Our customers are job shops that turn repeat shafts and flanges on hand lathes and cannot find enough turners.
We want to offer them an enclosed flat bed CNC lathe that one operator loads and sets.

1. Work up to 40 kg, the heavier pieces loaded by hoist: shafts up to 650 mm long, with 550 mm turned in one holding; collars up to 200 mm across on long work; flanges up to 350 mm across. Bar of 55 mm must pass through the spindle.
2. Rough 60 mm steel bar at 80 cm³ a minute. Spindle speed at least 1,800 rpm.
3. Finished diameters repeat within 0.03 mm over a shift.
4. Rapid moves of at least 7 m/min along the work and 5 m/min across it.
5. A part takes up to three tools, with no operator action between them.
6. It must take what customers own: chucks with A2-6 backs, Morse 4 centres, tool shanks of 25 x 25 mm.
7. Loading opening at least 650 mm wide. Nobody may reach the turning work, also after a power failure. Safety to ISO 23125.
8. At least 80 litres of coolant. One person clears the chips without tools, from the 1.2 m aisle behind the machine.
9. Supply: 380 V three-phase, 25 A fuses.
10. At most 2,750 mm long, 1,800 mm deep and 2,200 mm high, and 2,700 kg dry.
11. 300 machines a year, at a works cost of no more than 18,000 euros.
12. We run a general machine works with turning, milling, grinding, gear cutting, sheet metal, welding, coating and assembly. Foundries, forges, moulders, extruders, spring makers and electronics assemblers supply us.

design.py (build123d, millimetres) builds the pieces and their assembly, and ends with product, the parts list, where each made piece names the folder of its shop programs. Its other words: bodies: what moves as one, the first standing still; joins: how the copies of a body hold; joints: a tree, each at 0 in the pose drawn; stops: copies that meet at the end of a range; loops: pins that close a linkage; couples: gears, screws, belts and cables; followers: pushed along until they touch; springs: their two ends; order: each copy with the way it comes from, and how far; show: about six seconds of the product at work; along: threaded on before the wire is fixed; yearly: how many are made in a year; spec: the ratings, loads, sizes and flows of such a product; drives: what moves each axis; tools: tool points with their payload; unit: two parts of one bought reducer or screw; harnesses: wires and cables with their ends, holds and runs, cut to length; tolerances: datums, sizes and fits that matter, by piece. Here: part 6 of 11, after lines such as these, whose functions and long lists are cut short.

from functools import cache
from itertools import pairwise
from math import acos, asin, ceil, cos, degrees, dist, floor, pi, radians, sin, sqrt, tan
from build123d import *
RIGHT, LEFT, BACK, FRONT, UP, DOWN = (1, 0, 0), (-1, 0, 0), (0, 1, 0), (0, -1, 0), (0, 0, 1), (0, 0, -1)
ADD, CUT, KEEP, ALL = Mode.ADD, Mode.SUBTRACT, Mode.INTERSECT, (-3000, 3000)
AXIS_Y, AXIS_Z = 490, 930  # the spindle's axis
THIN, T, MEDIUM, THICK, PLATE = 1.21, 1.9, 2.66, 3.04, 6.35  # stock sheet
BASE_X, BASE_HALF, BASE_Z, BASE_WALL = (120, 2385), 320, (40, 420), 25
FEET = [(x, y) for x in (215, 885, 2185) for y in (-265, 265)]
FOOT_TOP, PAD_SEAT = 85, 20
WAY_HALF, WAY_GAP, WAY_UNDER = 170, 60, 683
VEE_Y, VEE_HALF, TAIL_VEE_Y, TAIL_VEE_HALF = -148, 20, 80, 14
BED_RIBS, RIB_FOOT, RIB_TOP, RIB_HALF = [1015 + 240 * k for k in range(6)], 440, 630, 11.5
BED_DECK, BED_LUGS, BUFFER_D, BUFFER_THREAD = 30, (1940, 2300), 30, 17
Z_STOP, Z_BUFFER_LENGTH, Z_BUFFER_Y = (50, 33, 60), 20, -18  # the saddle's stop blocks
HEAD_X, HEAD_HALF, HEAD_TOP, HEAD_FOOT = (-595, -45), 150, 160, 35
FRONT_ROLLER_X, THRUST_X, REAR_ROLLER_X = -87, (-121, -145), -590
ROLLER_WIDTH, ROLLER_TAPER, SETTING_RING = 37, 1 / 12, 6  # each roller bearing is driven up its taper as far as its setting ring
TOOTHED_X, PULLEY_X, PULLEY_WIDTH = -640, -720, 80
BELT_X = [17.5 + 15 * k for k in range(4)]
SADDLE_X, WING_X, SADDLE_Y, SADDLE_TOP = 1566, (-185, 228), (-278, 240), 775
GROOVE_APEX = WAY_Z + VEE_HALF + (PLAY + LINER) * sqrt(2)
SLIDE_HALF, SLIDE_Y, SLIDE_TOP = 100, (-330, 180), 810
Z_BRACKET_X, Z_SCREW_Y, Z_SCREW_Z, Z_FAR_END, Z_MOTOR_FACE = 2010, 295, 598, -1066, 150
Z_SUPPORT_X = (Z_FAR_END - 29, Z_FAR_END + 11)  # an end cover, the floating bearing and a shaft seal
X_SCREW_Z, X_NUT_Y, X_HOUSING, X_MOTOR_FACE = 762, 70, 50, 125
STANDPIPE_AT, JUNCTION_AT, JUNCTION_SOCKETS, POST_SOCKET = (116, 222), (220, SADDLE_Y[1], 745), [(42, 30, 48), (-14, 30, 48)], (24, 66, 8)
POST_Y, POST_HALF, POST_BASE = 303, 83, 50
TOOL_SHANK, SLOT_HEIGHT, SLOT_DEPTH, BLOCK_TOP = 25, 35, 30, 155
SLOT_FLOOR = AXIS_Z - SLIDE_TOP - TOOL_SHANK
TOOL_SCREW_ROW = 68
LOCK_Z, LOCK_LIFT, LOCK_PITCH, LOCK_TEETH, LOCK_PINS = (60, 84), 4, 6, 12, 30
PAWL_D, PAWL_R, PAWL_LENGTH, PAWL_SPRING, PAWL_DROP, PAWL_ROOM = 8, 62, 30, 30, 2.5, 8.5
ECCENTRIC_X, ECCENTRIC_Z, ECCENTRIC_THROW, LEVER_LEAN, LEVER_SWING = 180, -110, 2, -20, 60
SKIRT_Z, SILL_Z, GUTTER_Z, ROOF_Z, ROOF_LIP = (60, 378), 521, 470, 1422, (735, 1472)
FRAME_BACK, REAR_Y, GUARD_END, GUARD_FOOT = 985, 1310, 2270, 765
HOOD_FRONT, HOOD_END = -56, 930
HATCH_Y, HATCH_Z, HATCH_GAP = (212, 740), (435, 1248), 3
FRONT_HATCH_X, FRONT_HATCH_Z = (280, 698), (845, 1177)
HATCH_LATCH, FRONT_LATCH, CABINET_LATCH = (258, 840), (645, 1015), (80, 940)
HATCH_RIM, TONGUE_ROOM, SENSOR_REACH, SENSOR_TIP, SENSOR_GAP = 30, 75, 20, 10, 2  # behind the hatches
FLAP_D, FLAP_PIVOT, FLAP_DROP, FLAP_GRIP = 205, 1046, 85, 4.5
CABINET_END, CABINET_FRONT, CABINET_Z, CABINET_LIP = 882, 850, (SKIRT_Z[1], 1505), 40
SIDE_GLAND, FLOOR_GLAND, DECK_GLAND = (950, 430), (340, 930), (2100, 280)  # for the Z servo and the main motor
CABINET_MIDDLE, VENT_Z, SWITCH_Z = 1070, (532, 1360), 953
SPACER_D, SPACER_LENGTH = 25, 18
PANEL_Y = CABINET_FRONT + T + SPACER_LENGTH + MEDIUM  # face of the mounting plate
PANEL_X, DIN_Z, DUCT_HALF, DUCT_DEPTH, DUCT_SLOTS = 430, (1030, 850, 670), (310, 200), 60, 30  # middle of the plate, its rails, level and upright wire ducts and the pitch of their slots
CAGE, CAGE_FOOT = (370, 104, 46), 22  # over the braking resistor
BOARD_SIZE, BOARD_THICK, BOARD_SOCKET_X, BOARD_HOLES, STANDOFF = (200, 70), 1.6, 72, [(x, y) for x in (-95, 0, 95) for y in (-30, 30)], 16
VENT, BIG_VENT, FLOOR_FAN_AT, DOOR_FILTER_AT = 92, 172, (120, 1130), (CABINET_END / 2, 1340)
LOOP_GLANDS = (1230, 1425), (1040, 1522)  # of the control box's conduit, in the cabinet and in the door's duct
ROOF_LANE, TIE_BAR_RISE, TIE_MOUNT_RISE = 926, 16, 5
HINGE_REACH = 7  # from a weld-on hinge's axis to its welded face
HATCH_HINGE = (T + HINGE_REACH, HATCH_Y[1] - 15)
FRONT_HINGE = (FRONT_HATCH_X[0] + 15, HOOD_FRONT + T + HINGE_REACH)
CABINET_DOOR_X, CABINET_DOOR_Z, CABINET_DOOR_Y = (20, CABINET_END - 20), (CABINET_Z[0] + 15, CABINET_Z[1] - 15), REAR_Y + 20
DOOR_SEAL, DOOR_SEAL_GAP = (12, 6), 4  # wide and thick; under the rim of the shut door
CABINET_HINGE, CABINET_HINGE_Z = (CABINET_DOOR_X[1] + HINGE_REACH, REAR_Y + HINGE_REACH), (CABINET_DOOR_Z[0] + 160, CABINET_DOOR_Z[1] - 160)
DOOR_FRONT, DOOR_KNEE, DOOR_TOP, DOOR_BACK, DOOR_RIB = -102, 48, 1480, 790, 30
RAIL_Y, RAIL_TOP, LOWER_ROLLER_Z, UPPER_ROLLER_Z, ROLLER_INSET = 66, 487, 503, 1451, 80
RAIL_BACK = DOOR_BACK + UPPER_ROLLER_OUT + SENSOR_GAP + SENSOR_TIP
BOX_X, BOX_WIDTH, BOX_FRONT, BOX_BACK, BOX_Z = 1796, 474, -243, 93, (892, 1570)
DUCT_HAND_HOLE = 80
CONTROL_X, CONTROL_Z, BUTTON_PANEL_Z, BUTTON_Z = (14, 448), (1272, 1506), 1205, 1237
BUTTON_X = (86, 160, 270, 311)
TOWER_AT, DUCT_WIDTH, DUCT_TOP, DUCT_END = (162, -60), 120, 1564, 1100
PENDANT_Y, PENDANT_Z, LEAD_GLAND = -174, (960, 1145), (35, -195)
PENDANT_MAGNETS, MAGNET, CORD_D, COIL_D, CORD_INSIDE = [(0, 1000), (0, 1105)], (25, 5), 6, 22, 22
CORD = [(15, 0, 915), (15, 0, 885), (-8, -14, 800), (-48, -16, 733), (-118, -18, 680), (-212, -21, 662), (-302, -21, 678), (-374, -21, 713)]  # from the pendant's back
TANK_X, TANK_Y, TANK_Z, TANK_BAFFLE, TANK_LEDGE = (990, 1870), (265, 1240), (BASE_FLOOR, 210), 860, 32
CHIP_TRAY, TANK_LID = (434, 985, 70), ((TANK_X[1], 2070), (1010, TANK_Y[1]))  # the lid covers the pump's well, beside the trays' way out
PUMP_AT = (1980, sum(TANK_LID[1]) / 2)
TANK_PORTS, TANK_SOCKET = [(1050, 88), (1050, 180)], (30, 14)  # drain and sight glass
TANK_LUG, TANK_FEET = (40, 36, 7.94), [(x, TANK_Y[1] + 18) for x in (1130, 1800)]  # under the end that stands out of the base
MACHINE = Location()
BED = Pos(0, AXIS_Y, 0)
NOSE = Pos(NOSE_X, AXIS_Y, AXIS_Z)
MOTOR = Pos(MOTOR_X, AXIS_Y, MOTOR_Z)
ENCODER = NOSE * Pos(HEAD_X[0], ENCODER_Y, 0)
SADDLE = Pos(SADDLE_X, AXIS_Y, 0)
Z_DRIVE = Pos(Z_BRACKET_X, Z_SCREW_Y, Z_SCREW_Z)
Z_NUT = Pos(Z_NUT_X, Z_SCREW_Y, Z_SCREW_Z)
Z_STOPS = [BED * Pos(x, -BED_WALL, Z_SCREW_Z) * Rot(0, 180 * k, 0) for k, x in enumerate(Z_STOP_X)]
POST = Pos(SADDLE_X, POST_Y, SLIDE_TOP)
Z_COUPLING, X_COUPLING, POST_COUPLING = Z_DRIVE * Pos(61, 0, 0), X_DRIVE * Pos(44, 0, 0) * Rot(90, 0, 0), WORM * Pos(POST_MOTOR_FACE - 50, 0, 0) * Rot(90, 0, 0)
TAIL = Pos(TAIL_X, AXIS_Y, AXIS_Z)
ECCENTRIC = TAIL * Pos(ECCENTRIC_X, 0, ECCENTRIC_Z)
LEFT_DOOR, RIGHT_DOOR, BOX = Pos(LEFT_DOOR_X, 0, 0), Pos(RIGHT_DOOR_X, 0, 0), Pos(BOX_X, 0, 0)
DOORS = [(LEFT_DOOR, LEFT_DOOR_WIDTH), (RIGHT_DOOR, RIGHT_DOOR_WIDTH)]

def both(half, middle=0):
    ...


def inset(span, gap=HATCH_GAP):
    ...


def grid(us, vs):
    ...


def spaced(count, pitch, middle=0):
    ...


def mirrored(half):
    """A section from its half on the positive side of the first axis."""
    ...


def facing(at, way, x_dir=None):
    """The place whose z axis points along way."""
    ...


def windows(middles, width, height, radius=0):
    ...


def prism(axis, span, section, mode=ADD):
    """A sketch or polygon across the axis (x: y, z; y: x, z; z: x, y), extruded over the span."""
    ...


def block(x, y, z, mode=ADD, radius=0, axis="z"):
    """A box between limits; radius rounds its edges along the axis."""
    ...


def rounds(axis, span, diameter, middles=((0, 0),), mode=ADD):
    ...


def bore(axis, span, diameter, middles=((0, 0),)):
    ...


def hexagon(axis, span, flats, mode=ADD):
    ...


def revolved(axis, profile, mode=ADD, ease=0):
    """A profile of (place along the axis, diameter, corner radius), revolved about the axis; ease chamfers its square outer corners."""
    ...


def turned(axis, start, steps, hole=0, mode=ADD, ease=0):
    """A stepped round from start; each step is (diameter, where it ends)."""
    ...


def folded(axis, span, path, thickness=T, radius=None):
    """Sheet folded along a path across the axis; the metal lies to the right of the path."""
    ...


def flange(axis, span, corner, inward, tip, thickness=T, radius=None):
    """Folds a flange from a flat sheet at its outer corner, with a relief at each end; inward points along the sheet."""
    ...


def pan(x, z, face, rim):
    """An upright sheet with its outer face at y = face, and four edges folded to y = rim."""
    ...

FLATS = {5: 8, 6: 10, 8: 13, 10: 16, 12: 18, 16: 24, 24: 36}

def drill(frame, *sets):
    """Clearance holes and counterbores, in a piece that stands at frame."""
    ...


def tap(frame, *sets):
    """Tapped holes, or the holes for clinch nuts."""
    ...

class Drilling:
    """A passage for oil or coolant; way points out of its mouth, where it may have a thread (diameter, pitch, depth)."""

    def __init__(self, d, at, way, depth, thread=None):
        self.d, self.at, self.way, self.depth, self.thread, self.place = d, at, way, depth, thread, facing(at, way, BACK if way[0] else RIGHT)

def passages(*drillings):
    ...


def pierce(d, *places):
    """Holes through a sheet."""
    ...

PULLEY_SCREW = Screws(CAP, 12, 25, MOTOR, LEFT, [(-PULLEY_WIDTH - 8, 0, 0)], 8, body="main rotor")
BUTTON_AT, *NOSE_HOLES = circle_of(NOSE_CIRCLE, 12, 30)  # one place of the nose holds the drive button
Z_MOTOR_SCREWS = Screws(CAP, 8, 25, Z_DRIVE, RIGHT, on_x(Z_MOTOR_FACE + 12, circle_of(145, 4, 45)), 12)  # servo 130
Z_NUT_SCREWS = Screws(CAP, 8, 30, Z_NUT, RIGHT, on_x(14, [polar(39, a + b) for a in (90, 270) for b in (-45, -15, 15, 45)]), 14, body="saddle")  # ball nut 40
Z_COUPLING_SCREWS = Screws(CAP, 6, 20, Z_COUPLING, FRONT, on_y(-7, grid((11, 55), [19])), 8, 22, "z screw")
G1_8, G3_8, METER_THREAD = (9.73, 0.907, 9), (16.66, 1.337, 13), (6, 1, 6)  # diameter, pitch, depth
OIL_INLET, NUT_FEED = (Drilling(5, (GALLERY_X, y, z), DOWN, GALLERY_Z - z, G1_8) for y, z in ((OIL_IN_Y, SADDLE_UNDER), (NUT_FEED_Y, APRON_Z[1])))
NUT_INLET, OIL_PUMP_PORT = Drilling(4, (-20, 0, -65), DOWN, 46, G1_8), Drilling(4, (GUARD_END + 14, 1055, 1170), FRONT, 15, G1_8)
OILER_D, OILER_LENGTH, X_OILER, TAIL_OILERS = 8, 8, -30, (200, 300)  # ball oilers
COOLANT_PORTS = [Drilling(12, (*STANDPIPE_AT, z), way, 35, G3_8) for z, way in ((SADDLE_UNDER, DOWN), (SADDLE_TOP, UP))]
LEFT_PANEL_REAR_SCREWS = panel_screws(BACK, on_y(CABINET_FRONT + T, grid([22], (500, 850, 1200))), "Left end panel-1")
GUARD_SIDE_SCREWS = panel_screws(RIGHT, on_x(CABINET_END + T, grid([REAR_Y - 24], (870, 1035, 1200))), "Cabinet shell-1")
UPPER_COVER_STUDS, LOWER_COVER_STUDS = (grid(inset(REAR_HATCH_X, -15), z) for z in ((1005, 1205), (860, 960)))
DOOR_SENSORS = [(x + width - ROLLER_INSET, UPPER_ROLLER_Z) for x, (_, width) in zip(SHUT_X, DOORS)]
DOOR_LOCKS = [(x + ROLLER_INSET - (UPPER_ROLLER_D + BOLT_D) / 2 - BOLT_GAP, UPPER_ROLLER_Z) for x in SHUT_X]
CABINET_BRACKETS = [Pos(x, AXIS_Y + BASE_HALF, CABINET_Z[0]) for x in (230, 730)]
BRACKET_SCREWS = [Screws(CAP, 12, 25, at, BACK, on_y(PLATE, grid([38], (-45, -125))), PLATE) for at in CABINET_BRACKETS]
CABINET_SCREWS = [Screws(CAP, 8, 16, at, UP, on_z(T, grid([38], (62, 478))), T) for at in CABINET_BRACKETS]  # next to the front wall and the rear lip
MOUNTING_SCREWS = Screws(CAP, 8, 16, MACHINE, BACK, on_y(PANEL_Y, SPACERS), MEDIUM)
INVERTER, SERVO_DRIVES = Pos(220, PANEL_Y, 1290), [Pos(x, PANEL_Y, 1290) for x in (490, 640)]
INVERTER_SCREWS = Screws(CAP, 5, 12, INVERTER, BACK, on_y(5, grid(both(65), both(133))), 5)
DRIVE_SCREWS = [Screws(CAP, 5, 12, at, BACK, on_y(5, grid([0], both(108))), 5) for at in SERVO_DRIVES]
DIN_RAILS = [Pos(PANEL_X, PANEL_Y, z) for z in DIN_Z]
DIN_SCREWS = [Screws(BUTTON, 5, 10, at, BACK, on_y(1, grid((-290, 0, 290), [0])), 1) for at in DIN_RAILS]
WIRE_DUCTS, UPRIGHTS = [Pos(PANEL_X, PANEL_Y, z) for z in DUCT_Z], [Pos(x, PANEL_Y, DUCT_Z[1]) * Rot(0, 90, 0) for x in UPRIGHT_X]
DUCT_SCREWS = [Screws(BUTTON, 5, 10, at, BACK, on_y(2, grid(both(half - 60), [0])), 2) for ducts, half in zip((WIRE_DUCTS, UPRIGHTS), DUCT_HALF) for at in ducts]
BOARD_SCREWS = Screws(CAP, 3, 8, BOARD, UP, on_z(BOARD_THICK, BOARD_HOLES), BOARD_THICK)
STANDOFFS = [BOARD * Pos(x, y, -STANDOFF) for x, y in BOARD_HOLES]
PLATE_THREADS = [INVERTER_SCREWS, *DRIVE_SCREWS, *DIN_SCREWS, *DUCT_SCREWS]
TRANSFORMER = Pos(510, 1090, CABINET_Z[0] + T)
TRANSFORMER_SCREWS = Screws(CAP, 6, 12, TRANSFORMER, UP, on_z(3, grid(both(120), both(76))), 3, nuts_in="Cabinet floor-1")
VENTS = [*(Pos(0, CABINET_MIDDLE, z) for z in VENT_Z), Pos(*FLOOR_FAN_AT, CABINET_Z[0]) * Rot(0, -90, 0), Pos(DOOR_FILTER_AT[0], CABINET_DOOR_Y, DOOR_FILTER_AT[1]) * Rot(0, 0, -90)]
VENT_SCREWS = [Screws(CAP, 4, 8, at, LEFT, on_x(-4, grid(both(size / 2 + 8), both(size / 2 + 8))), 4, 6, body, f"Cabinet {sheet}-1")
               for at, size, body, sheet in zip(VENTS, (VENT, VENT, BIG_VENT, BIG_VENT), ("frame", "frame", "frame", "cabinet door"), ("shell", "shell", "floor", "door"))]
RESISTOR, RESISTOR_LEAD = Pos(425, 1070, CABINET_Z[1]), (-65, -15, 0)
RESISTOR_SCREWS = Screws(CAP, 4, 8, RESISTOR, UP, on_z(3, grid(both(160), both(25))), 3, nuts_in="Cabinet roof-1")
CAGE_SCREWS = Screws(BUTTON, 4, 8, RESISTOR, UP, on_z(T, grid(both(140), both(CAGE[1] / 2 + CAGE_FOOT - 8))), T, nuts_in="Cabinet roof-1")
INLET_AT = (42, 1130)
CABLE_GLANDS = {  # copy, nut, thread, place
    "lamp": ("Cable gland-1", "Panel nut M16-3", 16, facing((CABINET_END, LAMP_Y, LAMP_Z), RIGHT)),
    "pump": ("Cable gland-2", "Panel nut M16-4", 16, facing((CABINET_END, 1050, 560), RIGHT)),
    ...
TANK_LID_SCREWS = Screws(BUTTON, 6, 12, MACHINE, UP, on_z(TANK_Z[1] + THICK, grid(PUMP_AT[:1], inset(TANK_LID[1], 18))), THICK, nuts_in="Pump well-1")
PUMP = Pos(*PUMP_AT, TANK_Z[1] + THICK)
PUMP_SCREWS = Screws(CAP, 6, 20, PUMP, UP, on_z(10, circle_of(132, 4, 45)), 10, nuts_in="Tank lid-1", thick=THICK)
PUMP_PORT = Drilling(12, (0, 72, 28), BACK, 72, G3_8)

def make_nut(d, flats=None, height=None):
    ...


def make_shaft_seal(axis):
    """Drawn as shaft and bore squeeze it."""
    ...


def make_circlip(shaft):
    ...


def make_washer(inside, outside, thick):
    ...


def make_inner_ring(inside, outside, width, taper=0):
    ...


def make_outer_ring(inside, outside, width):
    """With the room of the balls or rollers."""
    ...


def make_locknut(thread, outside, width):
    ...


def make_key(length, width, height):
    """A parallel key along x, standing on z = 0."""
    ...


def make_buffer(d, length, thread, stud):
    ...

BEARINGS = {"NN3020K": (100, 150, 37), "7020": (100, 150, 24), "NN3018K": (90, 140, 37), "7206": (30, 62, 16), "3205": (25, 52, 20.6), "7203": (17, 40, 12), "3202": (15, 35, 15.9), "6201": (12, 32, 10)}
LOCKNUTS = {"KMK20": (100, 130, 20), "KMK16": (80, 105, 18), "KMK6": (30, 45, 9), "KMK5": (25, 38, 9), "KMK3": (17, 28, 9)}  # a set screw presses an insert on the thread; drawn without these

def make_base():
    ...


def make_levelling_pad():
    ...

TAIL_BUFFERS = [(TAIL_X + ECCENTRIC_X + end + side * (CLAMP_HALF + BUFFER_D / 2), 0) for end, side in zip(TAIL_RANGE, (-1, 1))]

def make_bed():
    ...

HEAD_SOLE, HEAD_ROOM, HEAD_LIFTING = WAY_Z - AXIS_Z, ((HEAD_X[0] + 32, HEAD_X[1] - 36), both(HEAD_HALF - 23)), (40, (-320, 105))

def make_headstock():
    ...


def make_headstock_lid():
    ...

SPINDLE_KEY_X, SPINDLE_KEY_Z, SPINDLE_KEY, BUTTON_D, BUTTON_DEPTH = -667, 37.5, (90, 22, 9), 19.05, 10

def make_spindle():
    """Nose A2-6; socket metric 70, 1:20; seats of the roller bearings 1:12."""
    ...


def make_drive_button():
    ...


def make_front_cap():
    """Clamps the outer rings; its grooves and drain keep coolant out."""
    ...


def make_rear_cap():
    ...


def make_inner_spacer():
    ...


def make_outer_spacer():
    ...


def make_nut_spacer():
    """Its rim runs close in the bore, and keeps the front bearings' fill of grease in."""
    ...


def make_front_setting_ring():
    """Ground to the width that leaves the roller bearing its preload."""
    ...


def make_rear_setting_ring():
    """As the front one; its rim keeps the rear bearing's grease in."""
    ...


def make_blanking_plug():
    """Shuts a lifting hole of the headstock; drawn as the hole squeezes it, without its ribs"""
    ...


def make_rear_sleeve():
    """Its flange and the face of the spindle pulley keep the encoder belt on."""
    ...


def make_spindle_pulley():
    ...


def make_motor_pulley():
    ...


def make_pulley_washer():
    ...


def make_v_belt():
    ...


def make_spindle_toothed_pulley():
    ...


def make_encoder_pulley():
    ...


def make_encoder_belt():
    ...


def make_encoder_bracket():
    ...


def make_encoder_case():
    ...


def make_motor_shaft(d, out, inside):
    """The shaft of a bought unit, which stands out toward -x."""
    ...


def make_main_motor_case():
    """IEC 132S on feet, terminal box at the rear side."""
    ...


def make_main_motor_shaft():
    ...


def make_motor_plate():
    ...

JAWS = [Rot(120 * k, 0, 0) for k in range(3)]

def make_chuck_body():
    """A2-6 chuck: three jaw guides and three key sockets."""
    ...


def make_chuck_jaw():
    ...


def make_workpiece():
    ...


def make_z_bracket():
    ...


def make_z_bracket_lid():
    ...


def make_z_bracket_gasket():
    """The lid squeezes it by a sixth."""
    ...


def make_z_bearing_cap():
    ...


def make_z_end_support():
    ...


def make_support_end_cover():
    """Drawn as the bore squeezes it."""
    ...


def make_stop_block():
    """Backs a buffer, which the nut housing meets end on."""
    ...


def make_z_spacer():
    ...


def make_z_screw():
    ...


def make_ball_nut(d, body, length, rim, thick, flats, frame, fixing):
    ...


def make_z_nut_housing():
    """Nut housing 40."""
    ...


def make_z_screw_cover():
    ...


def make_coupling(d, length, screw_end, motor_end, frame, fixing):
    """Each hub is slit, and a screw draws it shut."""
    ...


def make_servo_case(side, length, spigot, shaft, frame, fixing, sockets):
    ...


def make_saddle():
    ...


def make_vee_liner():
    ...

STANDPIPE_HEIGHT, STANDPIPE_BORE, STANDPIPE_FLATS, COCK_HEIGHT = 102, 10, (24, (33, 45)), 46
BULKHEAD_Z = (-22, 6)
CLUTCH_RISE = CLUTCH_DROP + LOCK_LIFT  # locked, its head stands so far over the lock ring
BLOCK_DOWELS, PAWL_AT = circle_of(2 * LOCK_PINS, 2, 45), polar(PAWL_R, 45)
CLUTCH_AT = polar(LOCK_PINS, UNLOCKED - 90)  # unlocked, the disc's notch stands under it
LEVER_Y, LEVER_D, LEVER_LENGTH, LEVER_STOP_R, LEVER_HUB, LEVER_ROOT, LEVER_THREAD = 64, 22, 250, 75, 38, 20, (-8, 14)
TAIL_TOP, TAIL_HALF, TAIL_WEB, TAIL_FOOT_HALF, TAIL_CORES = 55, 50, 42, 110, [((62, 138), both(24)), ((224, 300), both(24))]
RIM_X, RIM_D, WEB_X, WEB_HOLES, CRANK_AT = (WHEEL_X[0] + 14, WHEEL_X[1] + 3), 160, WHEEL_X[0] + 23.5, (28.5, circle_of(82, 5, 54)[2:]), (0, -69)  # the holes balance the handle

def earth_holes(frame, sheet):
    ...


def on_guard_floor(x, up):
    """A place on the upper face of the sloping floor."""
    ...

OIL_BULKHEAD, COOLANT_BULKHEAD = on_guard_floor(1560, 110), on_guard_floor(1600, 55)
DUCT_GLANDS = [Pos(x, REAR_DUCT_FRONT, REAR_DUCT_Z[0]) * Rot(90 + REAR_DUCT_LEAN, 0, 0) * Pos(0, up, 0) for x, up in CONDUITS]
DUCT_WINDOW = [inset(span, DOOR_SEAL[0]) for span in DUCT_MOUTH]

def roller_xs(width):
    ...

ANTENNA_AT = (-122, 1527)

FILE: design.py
def make_antenna():
    """Elbow aerial of the controller's data link; z points out of the wall, x is upright."""
    with BuildPart() as part:
        turned("z", -9, [(12, 0), (20, 26), (12, 40)])
        rounds("x", (-10, 34), 19, [(0, 14)])
    return part.part


def make_pendant():
    """Jog handwheel with axis, step and enabling switches; it clings to the box by its magnets."""
    with BuildPart() as part:
        block((0, 42), both(38), PENDANT_Z, radius=12, axis="x")
        rounds("x", (42, 66), 60, [(0, 1030)])
        rounds("x", (66, 82), 10, [(-18, 1020)])
        rounds("x", (42, 68), 22, grid(both(19), [1115]))
        block((12, 32), (38, 43), (1040, 1090), radius=5, axis="y")  # the enabling switch
        rounds("z", (CORD[0][2], PENDANT_Z[0]), 16, [CORD[0][:2]])
        bore("x", (0, MAGNET[1]), MAGNET[0], PENDANT_MAGNETS)
    return part.part


def make_pendant_cord():
    """Coiled from the pendant through its sag, then straight up into the gland; its turns are rings"""
    sag, long = Spline(*CORD[1:], tangents=(DOWN, (-0.85, 0, 0.5))), 4 * CORD_D
    count = round(sag.length / long) + 1
    spots = [sag @ (k / count) for k in range(count + 1)]
    gland = Vector(LEAD_GLAND[0] - BOX_WIDTH, LEAD_GLAND[1] - PENDANT_Y, BOX_Z[0])
    tail = FilletPolyline(spots[-2], spots[-1] + (spots[-1] - spots[-2]) / 2, gland - (0, 0, 25), gland + (0, 0, CORD_INSIDE), radius=12)
    with BuildPart() as turns:
        revolved("z", [(-3, 0), (-3, 14), (0, 14), *[p for k in range(4) for p in ((k * CORD_D, COIL_D - 4), ((k + 0.3) * CORD_D, COIL_D), ((k + 0.7) * CORD_D, COIL_D))], (long - 1.2, 16), (long + 1, 16), (long + 1, 0)])
    with BuildPart() as part:
        add([facing(a, b - a) * turns.part for a, b in zip(spots, spots[1:])])
        rounds("z", (CORD[1][2], CORD[0][2]), CORD_D + 4, [CORD[0][:2]])
        with BuildSketch(Plane(tail @ 0, z_dir=tail % 0)):
            Circle(CORD_D / 2)
        sweep(path=tail.wire())
    return part.part


def make_cable_duct():
    """Takes the control's cables over the door to the conduit that rolls on the splash guard."""
    with BuildPart() as part:
        folded("y", (BOX_BACK, DUCT_END), [(0, DOOR_TOP), (0, DUCT_TOP), (DUCT_WIDTH, DUCT_TOP), (DUCT_WIDTH, DOOR_TOP)])
        bore("x", (DUCT_WIDTH - T, DUCT_WIDTH), 32.5, LOOP_GLANDS[1:])
    return part.part


def make_duct_end():
    with BuildPart() as part:
        block((0, DUCT_WIDTH), (DUCT_END, DUCT_END + T), (DOOR_TOP, DUCT_TOP), radius=2 * T, axis="y")
    return part.part


def make_duct_floor():
    """Closes the duct behind the door; the gland's nut is reached through its hand hole"""
    span = (DOOR_TOP, DOOR_TOP + T)
    with BuildPart() as part:
        block((T, DUCT_WIDTH - T), (DOOR_BACK - 15, DUCT_END), span)
        bore("z", span, DUCT_HAND_HOLE, [(DUCT_WIDTH / 2, LOOP_GLANDS[1][0])])
    return part.part


def make_duct_plug():
    """Drawn as the hole squeezes it"""
    with BuildPart() as part:
        turned("z", -2, [(DUCT_HAND_HOLE + 8, 0), (DUCT_HAND_HOLE, T), (DUCT_HAND_HOLE + 1.2, T + 2)])
        bore("z", (0, T + 2), DUCT_HAND_HOLE - 6)
    return part.part


# ---------------------------------------------------------------- electrical cabinet
def make_cabinet_shell():
    with BuildPart() as part:
        folded("z", inset(CABINET_Z, T), [(CABINET_END - CABINET_LIP, REAR_Y), (CABINET_END, REAR_Y), (CABINET_END, CABINET_FRONT), (0, CABINET_FRONT), (0, REAR_Y), (CABINET_LIP, REAR_Y)])
        prism("x", (0, T), windows(grid([CABINET_MIDDLE], VENT_Z), VENT + 1, VENT + 1, 3), CUT)
        bore("x", (0, T), 22.5, [(CABINET_MIDDLE, SWITCH_Z)])
        bore("x", (CABINET_END - T, CABINET_END), 32.5, [SIDE_GLAND, LOOP_GLANDS[0]])
        block((CABINET_END - T, CABINET_END), *DUCT_WINDOW, CUT, 15, "x")
        for *_, d, at in CABLE_GLANDS.values():
            pierce(d + 0.3, at)
        earth_holes(MACHINE, "Cabinet shell")
        drill(MACHINE, LEFT_PANEL_REAR_SCREWS)
        tap(MACHINE, GUARD_SIDE_SCREWS, *VENT_SCREWS[:2])
    return part.part


def cabinet_plate(face, way):
    block((0, CABINET_END), (CABINET_FRONT, REAR_Y), (face, face + way * T), radius=2 * T)
    flange("x", (CABINET_LIP + 0.5, CABINET_END - CABINET_LIP - 0.5), (REAR_Y, face), (-1, 0), (REAR_Y, face + way * CABINET_LIP))


def make_cabinet_roof():
    with BuildPart() as part:
        cabinet_plate(CABINET_Z[1], -1)
        bore("z", (CABINET_Z[1] - T, CABINET_Z[1]), 40.5, [INLET_AT])
        pierce(30, RESISTOR * Pos(RESISTOR_LEAD))
        tap(MACHINE, RESISTOR_SCREWS, CAGE_SCREWS)
    return part.part


def make_cabinet_floor():
    with BuildPart() as part:
        cabinet_plate(CABINET_Z[0], 1)
        bore("z", (CABINET_Z[0], CABINET_Z[0] + T), 32.5, [FLOOR_GLAND])
        prism("z", (CABINET_Z[0], CABINET_Z[0] + T), windows([FLOOR_FAN_AT], BIG_VENT + 1, BIG_VENT + 1, 3), CUT)
        drill(MACHINE, *CABINET_SCREWS)
        tap(MACHINE, TRANSFORMER_SCREWS, VENT_SCREWS[2])
    return part.part


def make_cabinet_door():
    with BuildPart() as part:
        pan(CABINET_DOOR_X, CABINET_DOOR_Z, CABINET_DOOR_Y, REAR_Y + DOOR_SEAL_GAP)
        bore("y", (CABINET_DOOR_Y - T, CABINET_DOOR_Y), 22.5, [CABINET_LATCH])
        prism("y", (CABINET_DOOR_Y - T, CABINET_DOOR_Y), windows([DOOR_FILTER_AT], BIG_VENT + 1, BIG_VENT + 1, 3), CUT)
        earth_holes(MACHINE, "Cabinet door")
        tap(MACHINE, VENT_SCREWS[3])
    return part.part


def make_door_seal():
    """A foam frame on the cabinet's lips, notched at the hinges; the door's rim squeezes it by a third."""
    wide, span = DOOR_SEAL[0], (REAR_Y, REAR_Y + DOOR_SEAL[1])
    with BuildPart() as part:
        for gap, mode in zip(both(wide / 2, T / 2), (ADD, CUT)):
            block(inset(CABINET_DOOR_X, gap), span, inset(CABINET_DOOR_Z, gap), mode)
        prism("y", span, windows(grid(CABINET_HINGE[:1], CABINET_HINGE_Z), 2 * HINGE_REACH, 76), CUT)
    return part.part


@cache
def make_cabinet_bracket():
    reach = REAR_Y - AXIS_Y - BASE_HALF - 2
    with BuildPart() as part:
        prism("x", (0, PLATE), [(0, -22), (22, -22), (22, 0), (reach, 0), (reach, -40), (30, -160), (0, -160)])
        flange("z", (-160, -22), (0, 0), (0, 1), (62, 0), PLATE, 9)
        flange("y", (22, reach), (0, 0), (0, -1), (62, 0), PLATE, 9)
        drill(CABINET_BRACKETS[0], BRACKET_SCREWS[0])
        tap(CABINET_BRACKETS[0], CABINET_SCREWS[0])
    return part.part


@cache
def make_plate_spacer():
    with BuildPart() as part:
        turned("y", 0, [(SPACER_D, SPACER_LENGTH)], MOUNTING_SCREWS.d)
    return part.part


def make_mounting_plate():
    with BuildPart() as part:
        block(both(382, PANEL_X), (PANEL_Y - MEDIUM, PANEL_Y), (640, 1455), radius=5, axis="y")
        pierce(4.2, *STANDOFFS)
        drill(MACHINE, MOUNTING_SCREWS)
        tap(MACHINE, *PLATE_THREADS)
    return part.part


@cache
def make_drive_unit(wide, deep, high, inverter):
    """An inverter or servo drive on its back plate, with display, keys, cooling slots and a terminal step."""
    with BuildPart() as part:
        block(both(wide / 2), (0, 5), both(high / 2 + 16))
        block(both(wide / 2), (0, deep), both(high / 2), radius=4, axis="y")
        block(both(wide / 2), (deep - 40, deep), (-high / 2, 40 - high / 2), CUT)
        block(both(wide / 2 - 15), (deep - 2, deep), (high / 2 - 45, high / 2 - 20), CUT)
        prism("y", (deep, deep + 1.5), windows(grid(spaced(4, wide / 6), both(7, high / 2 - 62)), wide / 8, 9, 2))
        for side in both(wide / 2):
            prism("x", both(2, side), windows(grid(spaced(8, 12, deep / 2), [20]), 4, high / 2), CUT)
        drill(*((INVERTER, INVERTER_SCREWS) if inverter else (SERVO_DRIVES[0], DRIVE_SCREWS[0])))
    return part.part


@cache
def make_din_rail():
    """35 x 7.5."""
    half = [(0, 13.5), (6.5, 13.5), (6.5, 17.5), (7.5, 17.5), (7.5, 12.5), (1, 12.5)]
    with BuildPart() as part:
        prism("x", both(DUCT_HALF[0]), half + [(y, -z) for y, z in half[::-1]])
        drill(DIN_RAILS[0], DIN_SCREWS[0])
    return part.part


BREAKER, CONTROL_BREAKER, CONTACTOR = (54, 78, 85, 18), (36, 78, 85, 18), (45, 92, 80, 12)  # wide, deep, high, and the pitch of the terminals
SAFETY, MONITOR, SUPPLY, EARTH_BAR, TERMINALS = (72, 115, 90, 5), (22.5, 115, 90, 5.5), (105, 70, 90, 7.5), (75, 50, 48, 8), (240, 50, 48, 5.2)


def rail_body(wide, deep, high, pitch):
    """Its foot clips behind the rail's edges, and its shoulders hold the terminal screws."""
    half = [(5, 16.9), (5, high / 2), (deep * 0.7, high / 2), (deep * 0.7, high / 4), (deep, high / 4)]
    prism("x", both(wide / 2), half + [(y, -z) for y, z in half[::-1]])
    block(both(wide / 2), (5, 7.5), both(16.9), CUT)
    block(both(wide / 2), (6.45, 7.5), both(17.55), CUT)
    bore("y", (deep * 0.7 - 4, deep), min(0.65 * pitch, 7), grid(spaced(floor(wide / pitch), pitch), both(3 * high / 8)))


@cache
def make_breaker(wide, deep, high, pitch):
    """Its poles share one toggle."""
    poles = round(wide / pitch)
    with BuildPart() as part:
        rail_body(wide, deep, high, pitch)
        prism("y", (deep - 1, deep), windows(grid(spaced(poles - 1, pitch), [0]), 0.6, high), CUT)
        prism("y", (deep, deep + 6), windows(grid(spaced(poles, pitch), [4]), 8, 6))
        block(both(wide / 2 - 3), (deep + 6, deep + 12), both(4, 4), radius=2, axis="x")
    return part.part


@cache
def make_contactor():
    deep = CONTACTOR[1]
    with BuildPart() as part:
        rail_body(*CONTACTOR)
        block(both(12), (deep - 4, deep), both(8), CUT, 1, "y")
        block(both(8), (deep - 4, deep - 1), both(4))  # the armature shows whether it is in
    return part.part


def make_safety_unit(wide, deep, high, pitch):
    with BuildPart() as part:
        rail_body(wide, deep, high, pitch)
        rounds("y", (deep, deep + 1), 3, grid([-wide / 4], spaced(5, 7)))  # lamps
        bore("y", (deep - 2, deep), 9, grid([wide / 6], both(9)))  # dials for mode and delay
    return part.part


def make_control_supply():
    deep = SUPPLY[1]
    with BuildPart() as part:
        rail_body(*SUPPLY)
        prism("y", (deep - 3, deep), windows(grid(spaced(12, 7), [0]), 3, 30), CUT)
    return part.part


@cache
def make_terminal_row(wide, deep, high, pitch):
    with BuildPart() as part:
        rail_body(wide, deep, high, pitch)
        prism("y", (deep * 0.7 - 1, deep), windows(grid(spaced(floor(wide / pitch) - 1, pitch), [0]), 0.4, high), CUT)
    return part.part


@cache
def make_wire_duct(upright):
    half = DUCT_HALF[upright]
    with BuildPart() as part:
        block(both(half), (0, DUCT_DEPTH), both(20))
        block(both(half), (2, DUCT_DEPTH), both(18), CUT)
        prism("x", both(half), windows(grid([DUCT_DEPTH - 4], both(20)), 2, 1.4), CUT)
        prism("z", both(20), windows(grid(range(half % DUCT_SLOTS - half, half, DUCT_SLOTS), [DUCT_DEPTH]), 22, 2 * DUCT_DEPTH - 14), CUT)
        drill((WIRE_DUCTS[0], UPRIGHTS[-1])[upright], DUCT_SCREWS[-upright])
    return part.part


@cache
def make_duct_cover(upright):
    """Its beads snap into the grooves of the duct's fingers."""
    half = [(DUCT_DEPTH + y, z) for y, z in ((1.5, 21.3), (-4.8, 21.3), (-4.8, 20), (-3.05, 19.4), (-3.05, 20.05), (0, 20.05))]
    with BuildPart() as part:
        prism("x", both(DUCT_HALF[upright]), half + [(y, -z) for y, z in half[::-1]])
    return part.part


@cache
def make_tie_bar():
    """Bridges the wall; cable ties pass through its slots."""
    half = [(125, 0), (105, 0), (105, TIE_BAR_RISE - T)]
    with BuildPart() as part:
        folded("y", both(10), mirrored(half))
        prism("z", (0, TIE_BAR_RISE), windows(grid(range(-90, 91, 20), [0]), 10, 8, 1), CUT)
    return part.part


def make_relay_board():
    with BuildPart() as part:
        prism("z", (0, BOARD_THICK), windows([(0, 0)], *BOARD_SIZE))
        bore("z", (0, BOARD_THICK), 3.2, BOARD_HOLES + grid(both(33.3 / 2, BOARD_SOCKET_X), [0]))  # and those of a D-sub 15
    return part.part


@cache
def make_standoff():
    with BuildPart() as part:
        turned("z", 0, [(4.2, STANDOFF)], BOARD_SCREWS.d)
    return part.part


def make_transformer():
    with BuildPart() as part:
        block(both(140), both(88), (0, 3))
        block(both(150), both(35), (3, 240))
        prism("z", (50, 193), windows(grid(spaced(3, 100), [0]), 94, 124, 22))
        block(both(90), both(15), (240, 260))
        drill(TRANSFORMER, TRANSFORMER_SCREWS)
    return part.part


def make_vent(size, deep):
    """A louvred filter grille; with its fan it reaches deeper."""
    half, k = size // 2, 2 * (size == BIG_VENT)
    with BuildPart() as part:
        block((-10, 0), both(half + 16), both(half + 16), radius=5, axis="x")
        block((0, deep), both(half), both(half), radius=4, axis="x")
        bore("x", (-3, deep), size - 6)
        prism("x", (-10, -3), windows(grid([0], range(half % 11 - half, half, 11)), size + 2, 6), CUT)
        drill(VENTS[k], VENT_SCREWS[k])
    return part.part


def make_switch_plate():
    with BuildPart() as part:
        block(both(33), both(33), (0, 20), radius=5)
        turned("z", -70, [(20, -14), (22, 0)])
        bore("z", (-20, 20), 8.1)
    return part.part


def make_switch_block():
    """Three poles and an earth terminal, clipped on the stem of the main switch."""
    with BuildPart() as part:
        block(both(35), both(32), (-85, -25), radius=4)
        bore("z", (-70, -25), 20)
    return part.part


def make_switch_knob():
    with BuildPart() as part:
        turned("z", -19.9, [(8, 20.1), (52, 28)])
        block(both(28), both(7), (28, 46), radius=4)
    return part.part


def make_braking_resistor():
    with BuildPart() as part:
        block(both(170), both(40), (0, 3))
        block(both(150), both(40), (0, 34), radius=3, axis="x")
        drill(RESISTOR, RESISTOR_SCREWS)
    return part.part


def make_resistor_cage():
    """Keeps hands off the hot resistor; air enters under its ends and leaves by the slots."""
    long, wide, high = CAGE
    with BuildPart() as part:
        folded("x", both(long / 2 - 2.5 * T), mirrored([(-wide / 2 - CAGE_FOOT, T), (-wide / 2, T), (-wide / 2, high)]))
        for way in (1, -1):
            flange("y", both(wide / 2 - 3 * T), (way * long / 2, high), (-way, 0), (way * long / 2, 6))
        prism("z", (high - T, high), windows(grid(spaced(5, 68), spaced(7, 11)), 58, 6, 3), CUT)
        prism("y", both(wide / 2), windows(grid(spaced(5, 68), both(5.5, high / 2)), 58, 6, 3), CUT)
        drill(RESISTOR, CAGE_SCREWS)
    return part.part


# ---------------------------------------------------------------- coolant tank
def trough_section(span):
    (left, right), (low, high) = span, TANK_Z
    return [(right - TANK_LEDGE, high), (right, high), (right, low), (left, low), (left, high), (left + TANK_LEDGE, high)]


def make_tank_trough():
    with BuildPart() as part:
        folded("y", inset(TANK_Y, T), trough_section(TANK_X))
        block((TANK_X[1] - T, TANK_X[1]), inset(TANK_LID[1], 30), (TANK_Z[0] + 14, TANK_Z[1] - 40), CUT, 10, "x")  # to the pump's well
    return part.part


def make_pump_well():
    with BuildPart() as part:
        folded("x", (TANK_LID[0][0], TANK_LID[0][1] - T), trough_section(TANK_LID[1]))
        tap(MACHINE, TANK_LID_SCREWS)
    return part.part


def make_well_end():
    with BuildPart() as part:
        block((TANK_LID[0][1] - T, TANK_LID[0][1]), TANK_LID[1], TANK_Z, radius=2 * T, axis="x")
    return part.part


@cache
def make_tray_runner():
    """Two lie back to back along the tank's middle; they carry and guide the trays."""
    with BuildPart() as part:
        folded("y", both((TANK_Y[1] - TANK_Y[0]) / 2 - T), [(T, 20), (T, 0), (TANK_LEDGE + 4, 0)])
    return part.part


def make_tank_end():
    with BuildPart() as part:
        block(TANK_X, (0, T), TANK_Z, radius=2 * T, axis="y")
    return part.part


def make_tank_rear_end():
    with BuildPart() as part:
        add(make_tank_end())
        bore("y", (0, T), 18, TANK_PORTS)
    return part.part


@cache
def make_tank_socket():
    with BuildPart() as part:
        turned("z", 0, [TANK_SOCKET], G3_8[0])  # G3/8 port
    return part.part


def make_tank_lug():
    width, reach, thick = TANK_LUG
    with BuildPart() as part:
        block(both(width / 2), both(reach / 2), (0, thick), radius=3)
        bore("z", (0, thick), 10)
    return part.part


def make_tank_foot():
    with BuildPart() as part:
        turned("z", 0, [(40, 12), (10, 100)])
        hexagon("z", (12, 20), FLATS[8])
    return part.part


def make_tank_plug(window):
    """G3/8, with a bonded seal; the sight glass has a window."""
    with BuildPart() as part:
        turned("z", -10, [(G3_8[0], 0), (24, 2)])
        hexagon("z", (2, 8), 20)
        if window:
            bore("z", (-10, 4), 12)
            bore("z", (6.5, 8), 14)
    return part.part


def make_tank_baffle():
    """Fines settle before it; the coolant passes its slots."""
    with BuildPart() as part:
        block(inset(TANK_X, T), (0, T), inset(TANK_Z, T), radius=T, axis="y")
        prism("y", (0, T), windows(grid(range(1080, 1400, 70), range(130, 200, 12)), 55, 4, 2), CUT)
    return part.part


def make_tank_lid():
    span = (TANK_Z[1], TANK_Z[1] + THICK)
    with BuildPart() as part:
        block((TANK_LID[0][0] + 12, TANK_LID[0][1]), TANK_LID[1], span, radius=5)
        bore("z", span, 104, [PUMP_AT])
        drill(MACHINE, TANK_LID_SCREWS)
        tap(MACHINE, PUMP_SCREWS)
    return part.part


@cache
def make_chip_tray():
    """A pan, drawn upright, perforated before the baffle. Two cover the tank, and each pulls straight out at the rear on a ledge and a runner."""
    wide, long, high = CHIP_TRAY
    with BuildPart() as part:
        pan(both(wide / 2), both(long / 2), 0, high)
        prism("y", (0, T), windows(grid(spaced(5, 70), spaced(9, 60, long / 2 - 310)), 50, 3, 1.5), CUT)
        block(both(55), (30, 55), (-long / 2, 5 - long / 2), CUT, 10)  # grip
    return part.part

def make_coolant_pump():
    with BuildPart() as part:
        revolved("z", [(-130, 0), (-130, 100), (-90, 100), (-80, 60), (0, 60), (0, 150), (10, 150), (10, 85), (45, 85), (50, 112), (180, 112, 15), (180, 0)])
        rounds("y", (0, 72), 30, [(0, 28)])
        passages(PUMP_PORT, Drilling(24, (0, 0, -130), DOWN, 165))  # G3/8 port, and the way up from the intake
        block((-85, -40), both(30), (90, 150), radius=5, axis="x")
        drill(PUMP, PUMP_SCREWS)
    return part.part


# ---------------------------------------------------------------- places of the copies
UPRIGHT, FLIP = Rot(0, -90, 0), Rot(180, 0, 0)
COCK = SADDLE * Pos(*STANDPIPE_AT, SADDLE_TOP + STANDPIPE_HEIGHT)
NOZZLE = COCK * Pos(0, 0, COCK_HEIGHT)
TOOL = POST * Pos(120, 85, SLOT_FLOOR)
WRENCH = POST * Pos(-TOOL_SCREW_ROW, -TOOL_SCREW_ROW / 3, SLOT_FLOOR + TOOL_SHANK + 59)
LEVER = ECCENTRIC * Pos(0, LEVER_Y, 0) * Rot(0, LEVER_LEAN, 0)
WHEEL_HANDLE = TAIL * Pos(RIM_X[1], *CRANK_AT)
CLAMP_PLATE = ECCENTRIC * Pos(0, 0, WAY_UNDER - AXIS_Z - ECCENTRIC_Z)
VEE_LINERS = [SADDLE * Pos(0, VEE_Y, GROOVE_APEX) * Rot(-45 * s, 0, 0) * Pos(0, 16.5 * s, 0) for s in (-1, 1)]
WIPERS = [SADDLE * Pos(x, 0, 0) for x in (WING_X[0] - 5, WING_X[1])]
ROLLER_PADS = [door * facing((x, DOOR_KNEE + T, LOWER_ROLLER_Z), BACK, RIGHT) for door, width in DOORS for x in roller_xs(width)]
UPPER_ROLLERS = [door * facing((x, DOOR_BACK, UPPER_ROLLER_Z), BACK, RIGHT) for door, width in DOORS for x in roller_xs(width)]
STUDS = [facing((x, REAR_Y - T, z), BACK) for x, z in UPPER_COVER_STUDS + LOWER_COVER_STUDS]
FLAP = Pos(2 * T - FLAP_GRIP, AXIS_Y, FLAP_PIVOT)
SWITCH = facing((0, CABINET_MIDDLE, SWITCH_Z), LEFT, UP)
BUTTONS = [BOX * facing((x, BOX_FRONT - THICK, BUTTON_Z), FRONT, RIGHT) for x in BUTTON_X]
ANTENNA = BOX * facing((0, *ANTENNA_AT), LEFT, UP)
SENSORS, LOCKS = ([facing((x, RAIL_BACK, z), FRONT, RIGHT) for x, z in spots] for spots in (DOOR_SENSORS, DOOR_LOCKS))
SENSOR_RISE = SENSOR_TIP + SENSOR_GAP - HATCH_GAP
HATCH_SENSORS = [facing((T + SENSOR_REACH, HATCH_LATCH[0], HATCH_Z[1] + SENSOR_RISE), DOWN, LEFT), facing((FRONT_LATCH[0], HOOD_FRONT + T + SENSOR_REACH, FRONT_HATCH_Z[1] + SENSOR_RISE), DOWN, FRONT)]
TANK_SOCKETS = [facing((x, TANK_Y[1], z), BACK, RIGHT) for x, z in TANK_PORTS]
LEAD = BOX * facing((*LEAD_GLAND, BOX_Z[0]), DOWN)
INLET = Pos(*INLET_AT, CABINET_Z[1])
GLANDS = [*DUCT_GLANDS, facing((CABINET_END, *SIDE_GLAND), RIGHT), facing((*FLOOR_GLAND, CABINET_Z[0]), DOWN),
          *(facing((x, *at), RIGHT) for x, at in zip((CABINET_END, BOX_X + DUCT_WIDTH), LOOP_GLANDS))]
DECK_OUTLET = Pos(*DECK_GLAND, BASE_Z[1])
PENDANT = BOX * Pos(BOX_WIDTH, PENDANT_Y, 0)
HATCH_HINGES = [Pos(*at, z) * Rot(0, 0, turn) * way for at, span, turn in ((HATCH_HINGE, HATCH_Z, 180), (FRONT_HINGE, FRONT_HATCH_Z, -90)) for z, way in zip(inset(span, HATCH_GAP / 2), (FLIP, MACHINE))]
CABINET_HINGES = [Pos(*CABINET_HINGE, z) for z in CABINET_HINGE_Z]


def behind(place, sheet=T):
    """Where the nut of a panel device sits."""
    return place * Pos(0, 0, -sheet) * FLIP


def along(frame, x):
    return frame * Pos(x, 0, 0)


def on_rail(k, x):
    return Pos(x, PANEL_Y, DIN_Z[k])


def bulkhead_ports(at, under, over):
    """The elbows under and over a bulkhead, each turned by its angle."""
    return [at * Pos(0, 0, BULKHEAD_Z[0]) * FLIP * Rot(0, 0, under), at * Pos(0, 0, BULKHEAD_Z[1]) * Rot(0, 0, over)]


OIL_ELBOWS = [OIL_PUMP_PORT.place * Rot(0, 0, -90), *bulkhead_ports(OIL_BULKHEAD, 0, 180), SADDLE * OIL_INLET.place * Rot(0, 0, 180)]
COOLANT_ELBOWS = [PUMP * PUMP_PORT.place * Rot(0, 0, -30), *bulkhead_ports(COOLANT_BULKHEAD, 0, 0), SADDLE * COOLANT_PORTS[0].place]
UNIONS = [SADDLE * NUT_FEED.place, Z_NUT * NUT_INLET.place]
TUBE_CLIPS = [*(facing((GUARD_END + T, 1043, z), RIGHT, DOWN) for z in (980, 700)), *(behind(on_guard_floor(x, up)) for x, up in ((2130, 200), (1800, 140)))]
OILERS = [SADDLE * Pos(0, X_NUT_Y + X_OILER, SLIDE_TOP), *(TAIL * Pos(x, 0, TAIL_TOP) for x in TAIL_OILERS), POST * Pos(*PAWL_AT, BLOCK_TOP)]
PAWL = POST * Pos(*PAWL_AT, POST_BASE - PAWL_DROP)
CLUTCH = POST * Pos(*CLUTCH_AT, LOCK_Z[1] + CLUTCH_RISE)
TIE_BAR_Z, TIE_BAR_X = (1200, 950, 720), (740, 430)
TIE_BARS = [*(facing((CABINET_END - T, 1005, z), LEFT, BACK) for z in TIE_BAR_Z), *(facing((x, CABINET_FRONT + T, 510), BACK, UP) for x in TIE_BAR_X)]
TIE_MOUNTS = {  # the sheet, and the place on it; x runs along the cable
    **{f"roof {k + 1}": ("Roof beam", Pos(x, ROOF_LANE, ROOF_Z + T)) for k, x in enumerate((1100, 1320, 1540, 1700, 1935, 2170))},
    **{f"floor {k + 1}": ("Guard floor", behind(on_guard_floor(x, 290))) for k, x in enumerate((1130, 1400))},
    "end": ("Guard end", facing((GUARD_END + T, 1100, 1330), RIGHT, DOWN)),
    **{f"duct {k + 1}": ("Cable duct", BOX * facing((T, y, 1530), RIGHT, FRONT)) for k, y in enumerate((780, 520, 260))},
    **{f"hood {k + 1}": ("Hood", facing((x, y, ROOF_Z - T), DOWN, way)) for k, (x, y, way) in enumerate([*((x, HATCH_LATCH[0], RIGHT) for x in (130, 380, 630)), (FRONT_LATCH[0] + 35, 130, BACK), (780, 460, BACK), (810, 700, BACK)])},
    "supply": ("Cabinet shell", facing((T, 1105, 1240), RIGHT, DOWN)),
    **{f"wall {k + 1}": ("Cabinet shell", facing((T, 975, z), RIGHT, DOWN)) for k, z in enumerate((930, 790, 650))},
    "fans": ("Cabinet shell", facing((220, CABINET_FRONT + T, 460), BACK, LEFT)),
    **{f"head {k + 1}": ("Cabinet shell", facing((x, CABINET_FRONT, 1200), FRONT, RIGHT)) for k, x in enumerate((470, 640))},
    "top": ("Box top", BOX * facing((45, 0, BOX_Z[1] - T), DOWN, FRONT)),
    "box": ("Box left side", BOX * facing((T, -140, 1440), RIGHT, DOWN)),
    "side": ("Box left side", BOX * facing((T, -120, 1180), RIGHT, DOWN)),
    "panel": ("Control door", BOX * facing((150, BOX_FRONT + T, 1140), BACK, RIGHT)),
}

if __name__ == "__main__":
    assembly = Compound(children=[
        BED * make_base(),  # Base-1
        *[BED * Pos(x, y, 0) * make_levelling_pad() for x, y in FEET],  # Levelling pad
        *[BED * Pos(x, y, FOOT_TOP) * make_nut(24) for x, y in FEET],  # Nut M24
        BED * make_bed(),  # Bed-1
        *[at * make_stop_block() for at in Z_STOPS],  # Stop block
        *[at * facing((Z_STOP[0] / 2, Z_BUFFER_Y, 0), RIGHT) * make_buffer(BUFFER_D, Z_BUFFER_LENGTH, 8, 14) for at in Z_STOPS],  # Saddle buffer
        *[BED * Pos(x, y, RIB_TOP) * make_buffer(BUFFER_D, 45, 8, 14) for x, y in TAIL_BUFFERS],  # Tailstock buffer
        NOSE * make_headstock(),  # Headstock-1
        NOSE * make_headstock_lid(),  # Headstock lid-1
        *[NOSE * facing((HEAD_LIFTING[1][0], way[1] * HEAD_HALF, HEAD_LIFTING[1][1]), way) * make_blanking_plug() for way in (FRONT, BACK)],  # Blanking plug
        NOSE * make_spindle(),  # Spindle-1
        along(NOSE, FRONT_ROLLER_X + ROLLER_WIDTH) * make_front_setting_ring(),  # Front setting ring-1
        along(NOSE, REAR_ROLLER_X + ROLLER_WIDTH) * make_rear_setting_ring(),  # Rear setting ring-1
        NOSE * Pos(0, *BUTTON_AT) * make_drive_button(),  # Drive button-1
        NOSE * make_front_cap(),  # Front cap-1
        NOSE * make_rear_cap(),  # Rear cap-1
        along(NOSE, FRONT_ROLLER_X) * make_inner_ring(*BEARINGS["NN3020K"], ROLLER_TAPER),  # NN3020K inner ring-1
        along(NOSE, FRONT_ROLLER_X) * make_outer_ring(*BEARINGS["NN3020K"]),  # NN3020K outer ring-1
        *[along(NOSE, x) * make_inner_ring(*BEARINGS["7020"]) for x in THRUST_X],  # 7020 inner ring
        *[along(NOSE, x) * make_outer_ring(*BEARINGS["7020"]) for x in THRUST_X],  # 7020 outer ring
        along(NOSE, REAR_ROLLER_X) * make_inner_ring(*BEARINGS["NN3018K"], ROLLER_TAPER),  # NN3018K inner ring-1
        along(NOSE, REAR_ROLLER_X) * make_outer_ring(*BEARINGS["NN3018K"]),  # NN3018K outer ring-1
        along(NOSE, FRONT_ROLLER_X - 10) * make_inner_spacer(),  # Inner spacer-1
        along(NOSE, FRONT_ROLLER_X - 10) * make_outer_spacer(),  # Outer spacer-1
        along(NOSE, THRUST_X[1] - 20) * make_nut_spacer(),  # Nut spacer-1
        along(NOSE, THRUST_X[1] - 40) * make_locknut(*LOCKNUTS["KMK20"]),  # Locknut KMK20-1
        along(NOSE, REAR_ROLLER_X - 25) * make_rear_sleeve(),  # Rear sleeve-1
        NOSE * Pos(SPINDLE_KEY_X, 0, SPINDLE_KEY_Z) * make_key(*SPINDLE_KEY),  # Spindle key-1
        along(NOSE, TOOTHED_X) * make_spindle_toothed_pulley(),  # Spindle toothed pulley-1
        along(NOSE, PULLEY_X) * make_spindle_pulley(),  # Spindle pulley-1
        along(NOSE, PULLEY_X - 18) * make_locknut(*LOCKNUTS["KMK16"]),  # Locknut KMK16-1
        *[along(NOSE, PULLEY_X + x) * make_v_belt() for x in BELT_X],  # V belt
        MOTOR * make_motor_plate(),  # Motor plate-1
        MOTOR * make_main_motor_case(),  # Main motor case-1
        MOTOR * make_main_motor_shaft(),  # Main motor shaft-1
        along(MOTOR, -PULLEY_WIDTH) * make_motor_pulley(),  # Motor pulley-1
        along(MOTOR, -PULLEY_WIDTH - 6) * make_pulley_washer(),  # Pulley washer-1
        PULLEY_SCREW.places[0] * FLIP * make_washer(13, 19.5, 2),  # Lock washer-1
        ENCODER * make_encoder_bracket(),  # Encoder bracket-1
        ENCODER * make_encoder_case(),  # Encoder case-1
        ENCODER * make_motor_shaft(10, 30, 19.9),  # Encoder shaft-1
        ENCODER * make_encoder_pulley(),  # Encoder pulley-1
        along(NOSE, TOOTHED_X + 6) * make_encoder_belt(),  # Encoder belt-1
        NOSE * make_chuck_body(),  # Chuck body-1
        *[NOSE * jaw * make_chuck_jaw() for jaw in JAWS],  # Chuck jaw
        NOSE * make_workpiece(),  # Workpiece-1
        Z_DRIVE * make_z_bracket(),  # Z bracket-1
        Z_DRIVE * make_z_bearing_cap(),  # Z bearing cap-1
        along(Z_DRIVE, -10) * make_shaft_seal("Z"),  # Z shaft seal-1
        Z_DRIVE * make_z_bracket_gasket(),  # Z bracket gasket-1
        Z_DRIVE * make_z_bracket_lid(),  # Z bracket lid-1
        along(Z_DRIVE, Z_SUPPORT_X[1]) * Rot(0, 0, 180) * make_shaft_seal("Support"),  # Support shaft seal-1
        along(Z_DRIVE, Z_SUPPORT_X[0]) * make_support_end_cover(),  # Support end cover-1
        Z_DRIVE * make_z_end_support(),  # Z end support-1
        Z_DRIVE * make_z_screw(),  # Z screw-1
        Z_NUT * make_ball_nut(40, 63, 79, 93, 14, 70, Z_NUT, Z_NUT_SCREWS),  # Z nut-1
        Z_NUT * make_z_nut_housing(),  # Z nut housing-1
        *[along(Z_DRIVE, x) * make_inner_ring(*BEARINGS["7206"]) for x in (4, 20)],  # 7206 inner ring
        *[along(Z_DRIVE, x) * make_outer_ring(*BEARINGS["7206"]) for x in (4, 20)],  # 7206 outer ring
        along(Z_DRIVE, Z_FAR_END - 20.6) * make_inner_ring(*BEARINGS["3205"]),  # 3205 inner ring-1
        along(Z_DRIVE, Z_FAR_END - 20.6) * make_outer_ring(*BEARINGS["3205"]),  # 3205 outer ring-1
        along(Z_DRIVE, Z_FAR_END - 20.6) * make_circlip(25),  # Circlip 25-1
        along(Z_DRIVE, 36) * make_z_spacer(),  # Z spacer-1
        along(Z_DRIVE, 46) * make_locknut(*LOCKNUTS["KMK6"]),  # Locknut KMK6-1
        Z_COUPLING * make_coupling(55, 66, 22, 22, Z_COUPLING, Z_COUPLING_SCREWS),  # Z coupling-1
        along(Z_DRIVE, Z_MOTOR_FACE) * make_servo_case(130, 195, 110, 22, along(Z_DRIVE, Z_MOTOR_FACE), Z_MOTOR_SCREWS, FRONT),  # Z servo case-1
        along(Z_DRIVE, Z_MOTOR_FACE) * make_motor_shaft(22, 55, 119.9),  # Z servo shaft-1
        BED * make_z_screw_cover(),  # Z screw cover-1
        SADDLE * make_saddle(),  # Saddle-1
        *[at * make_vee_liner() for at in VEE_LINERS],  # Vee liner
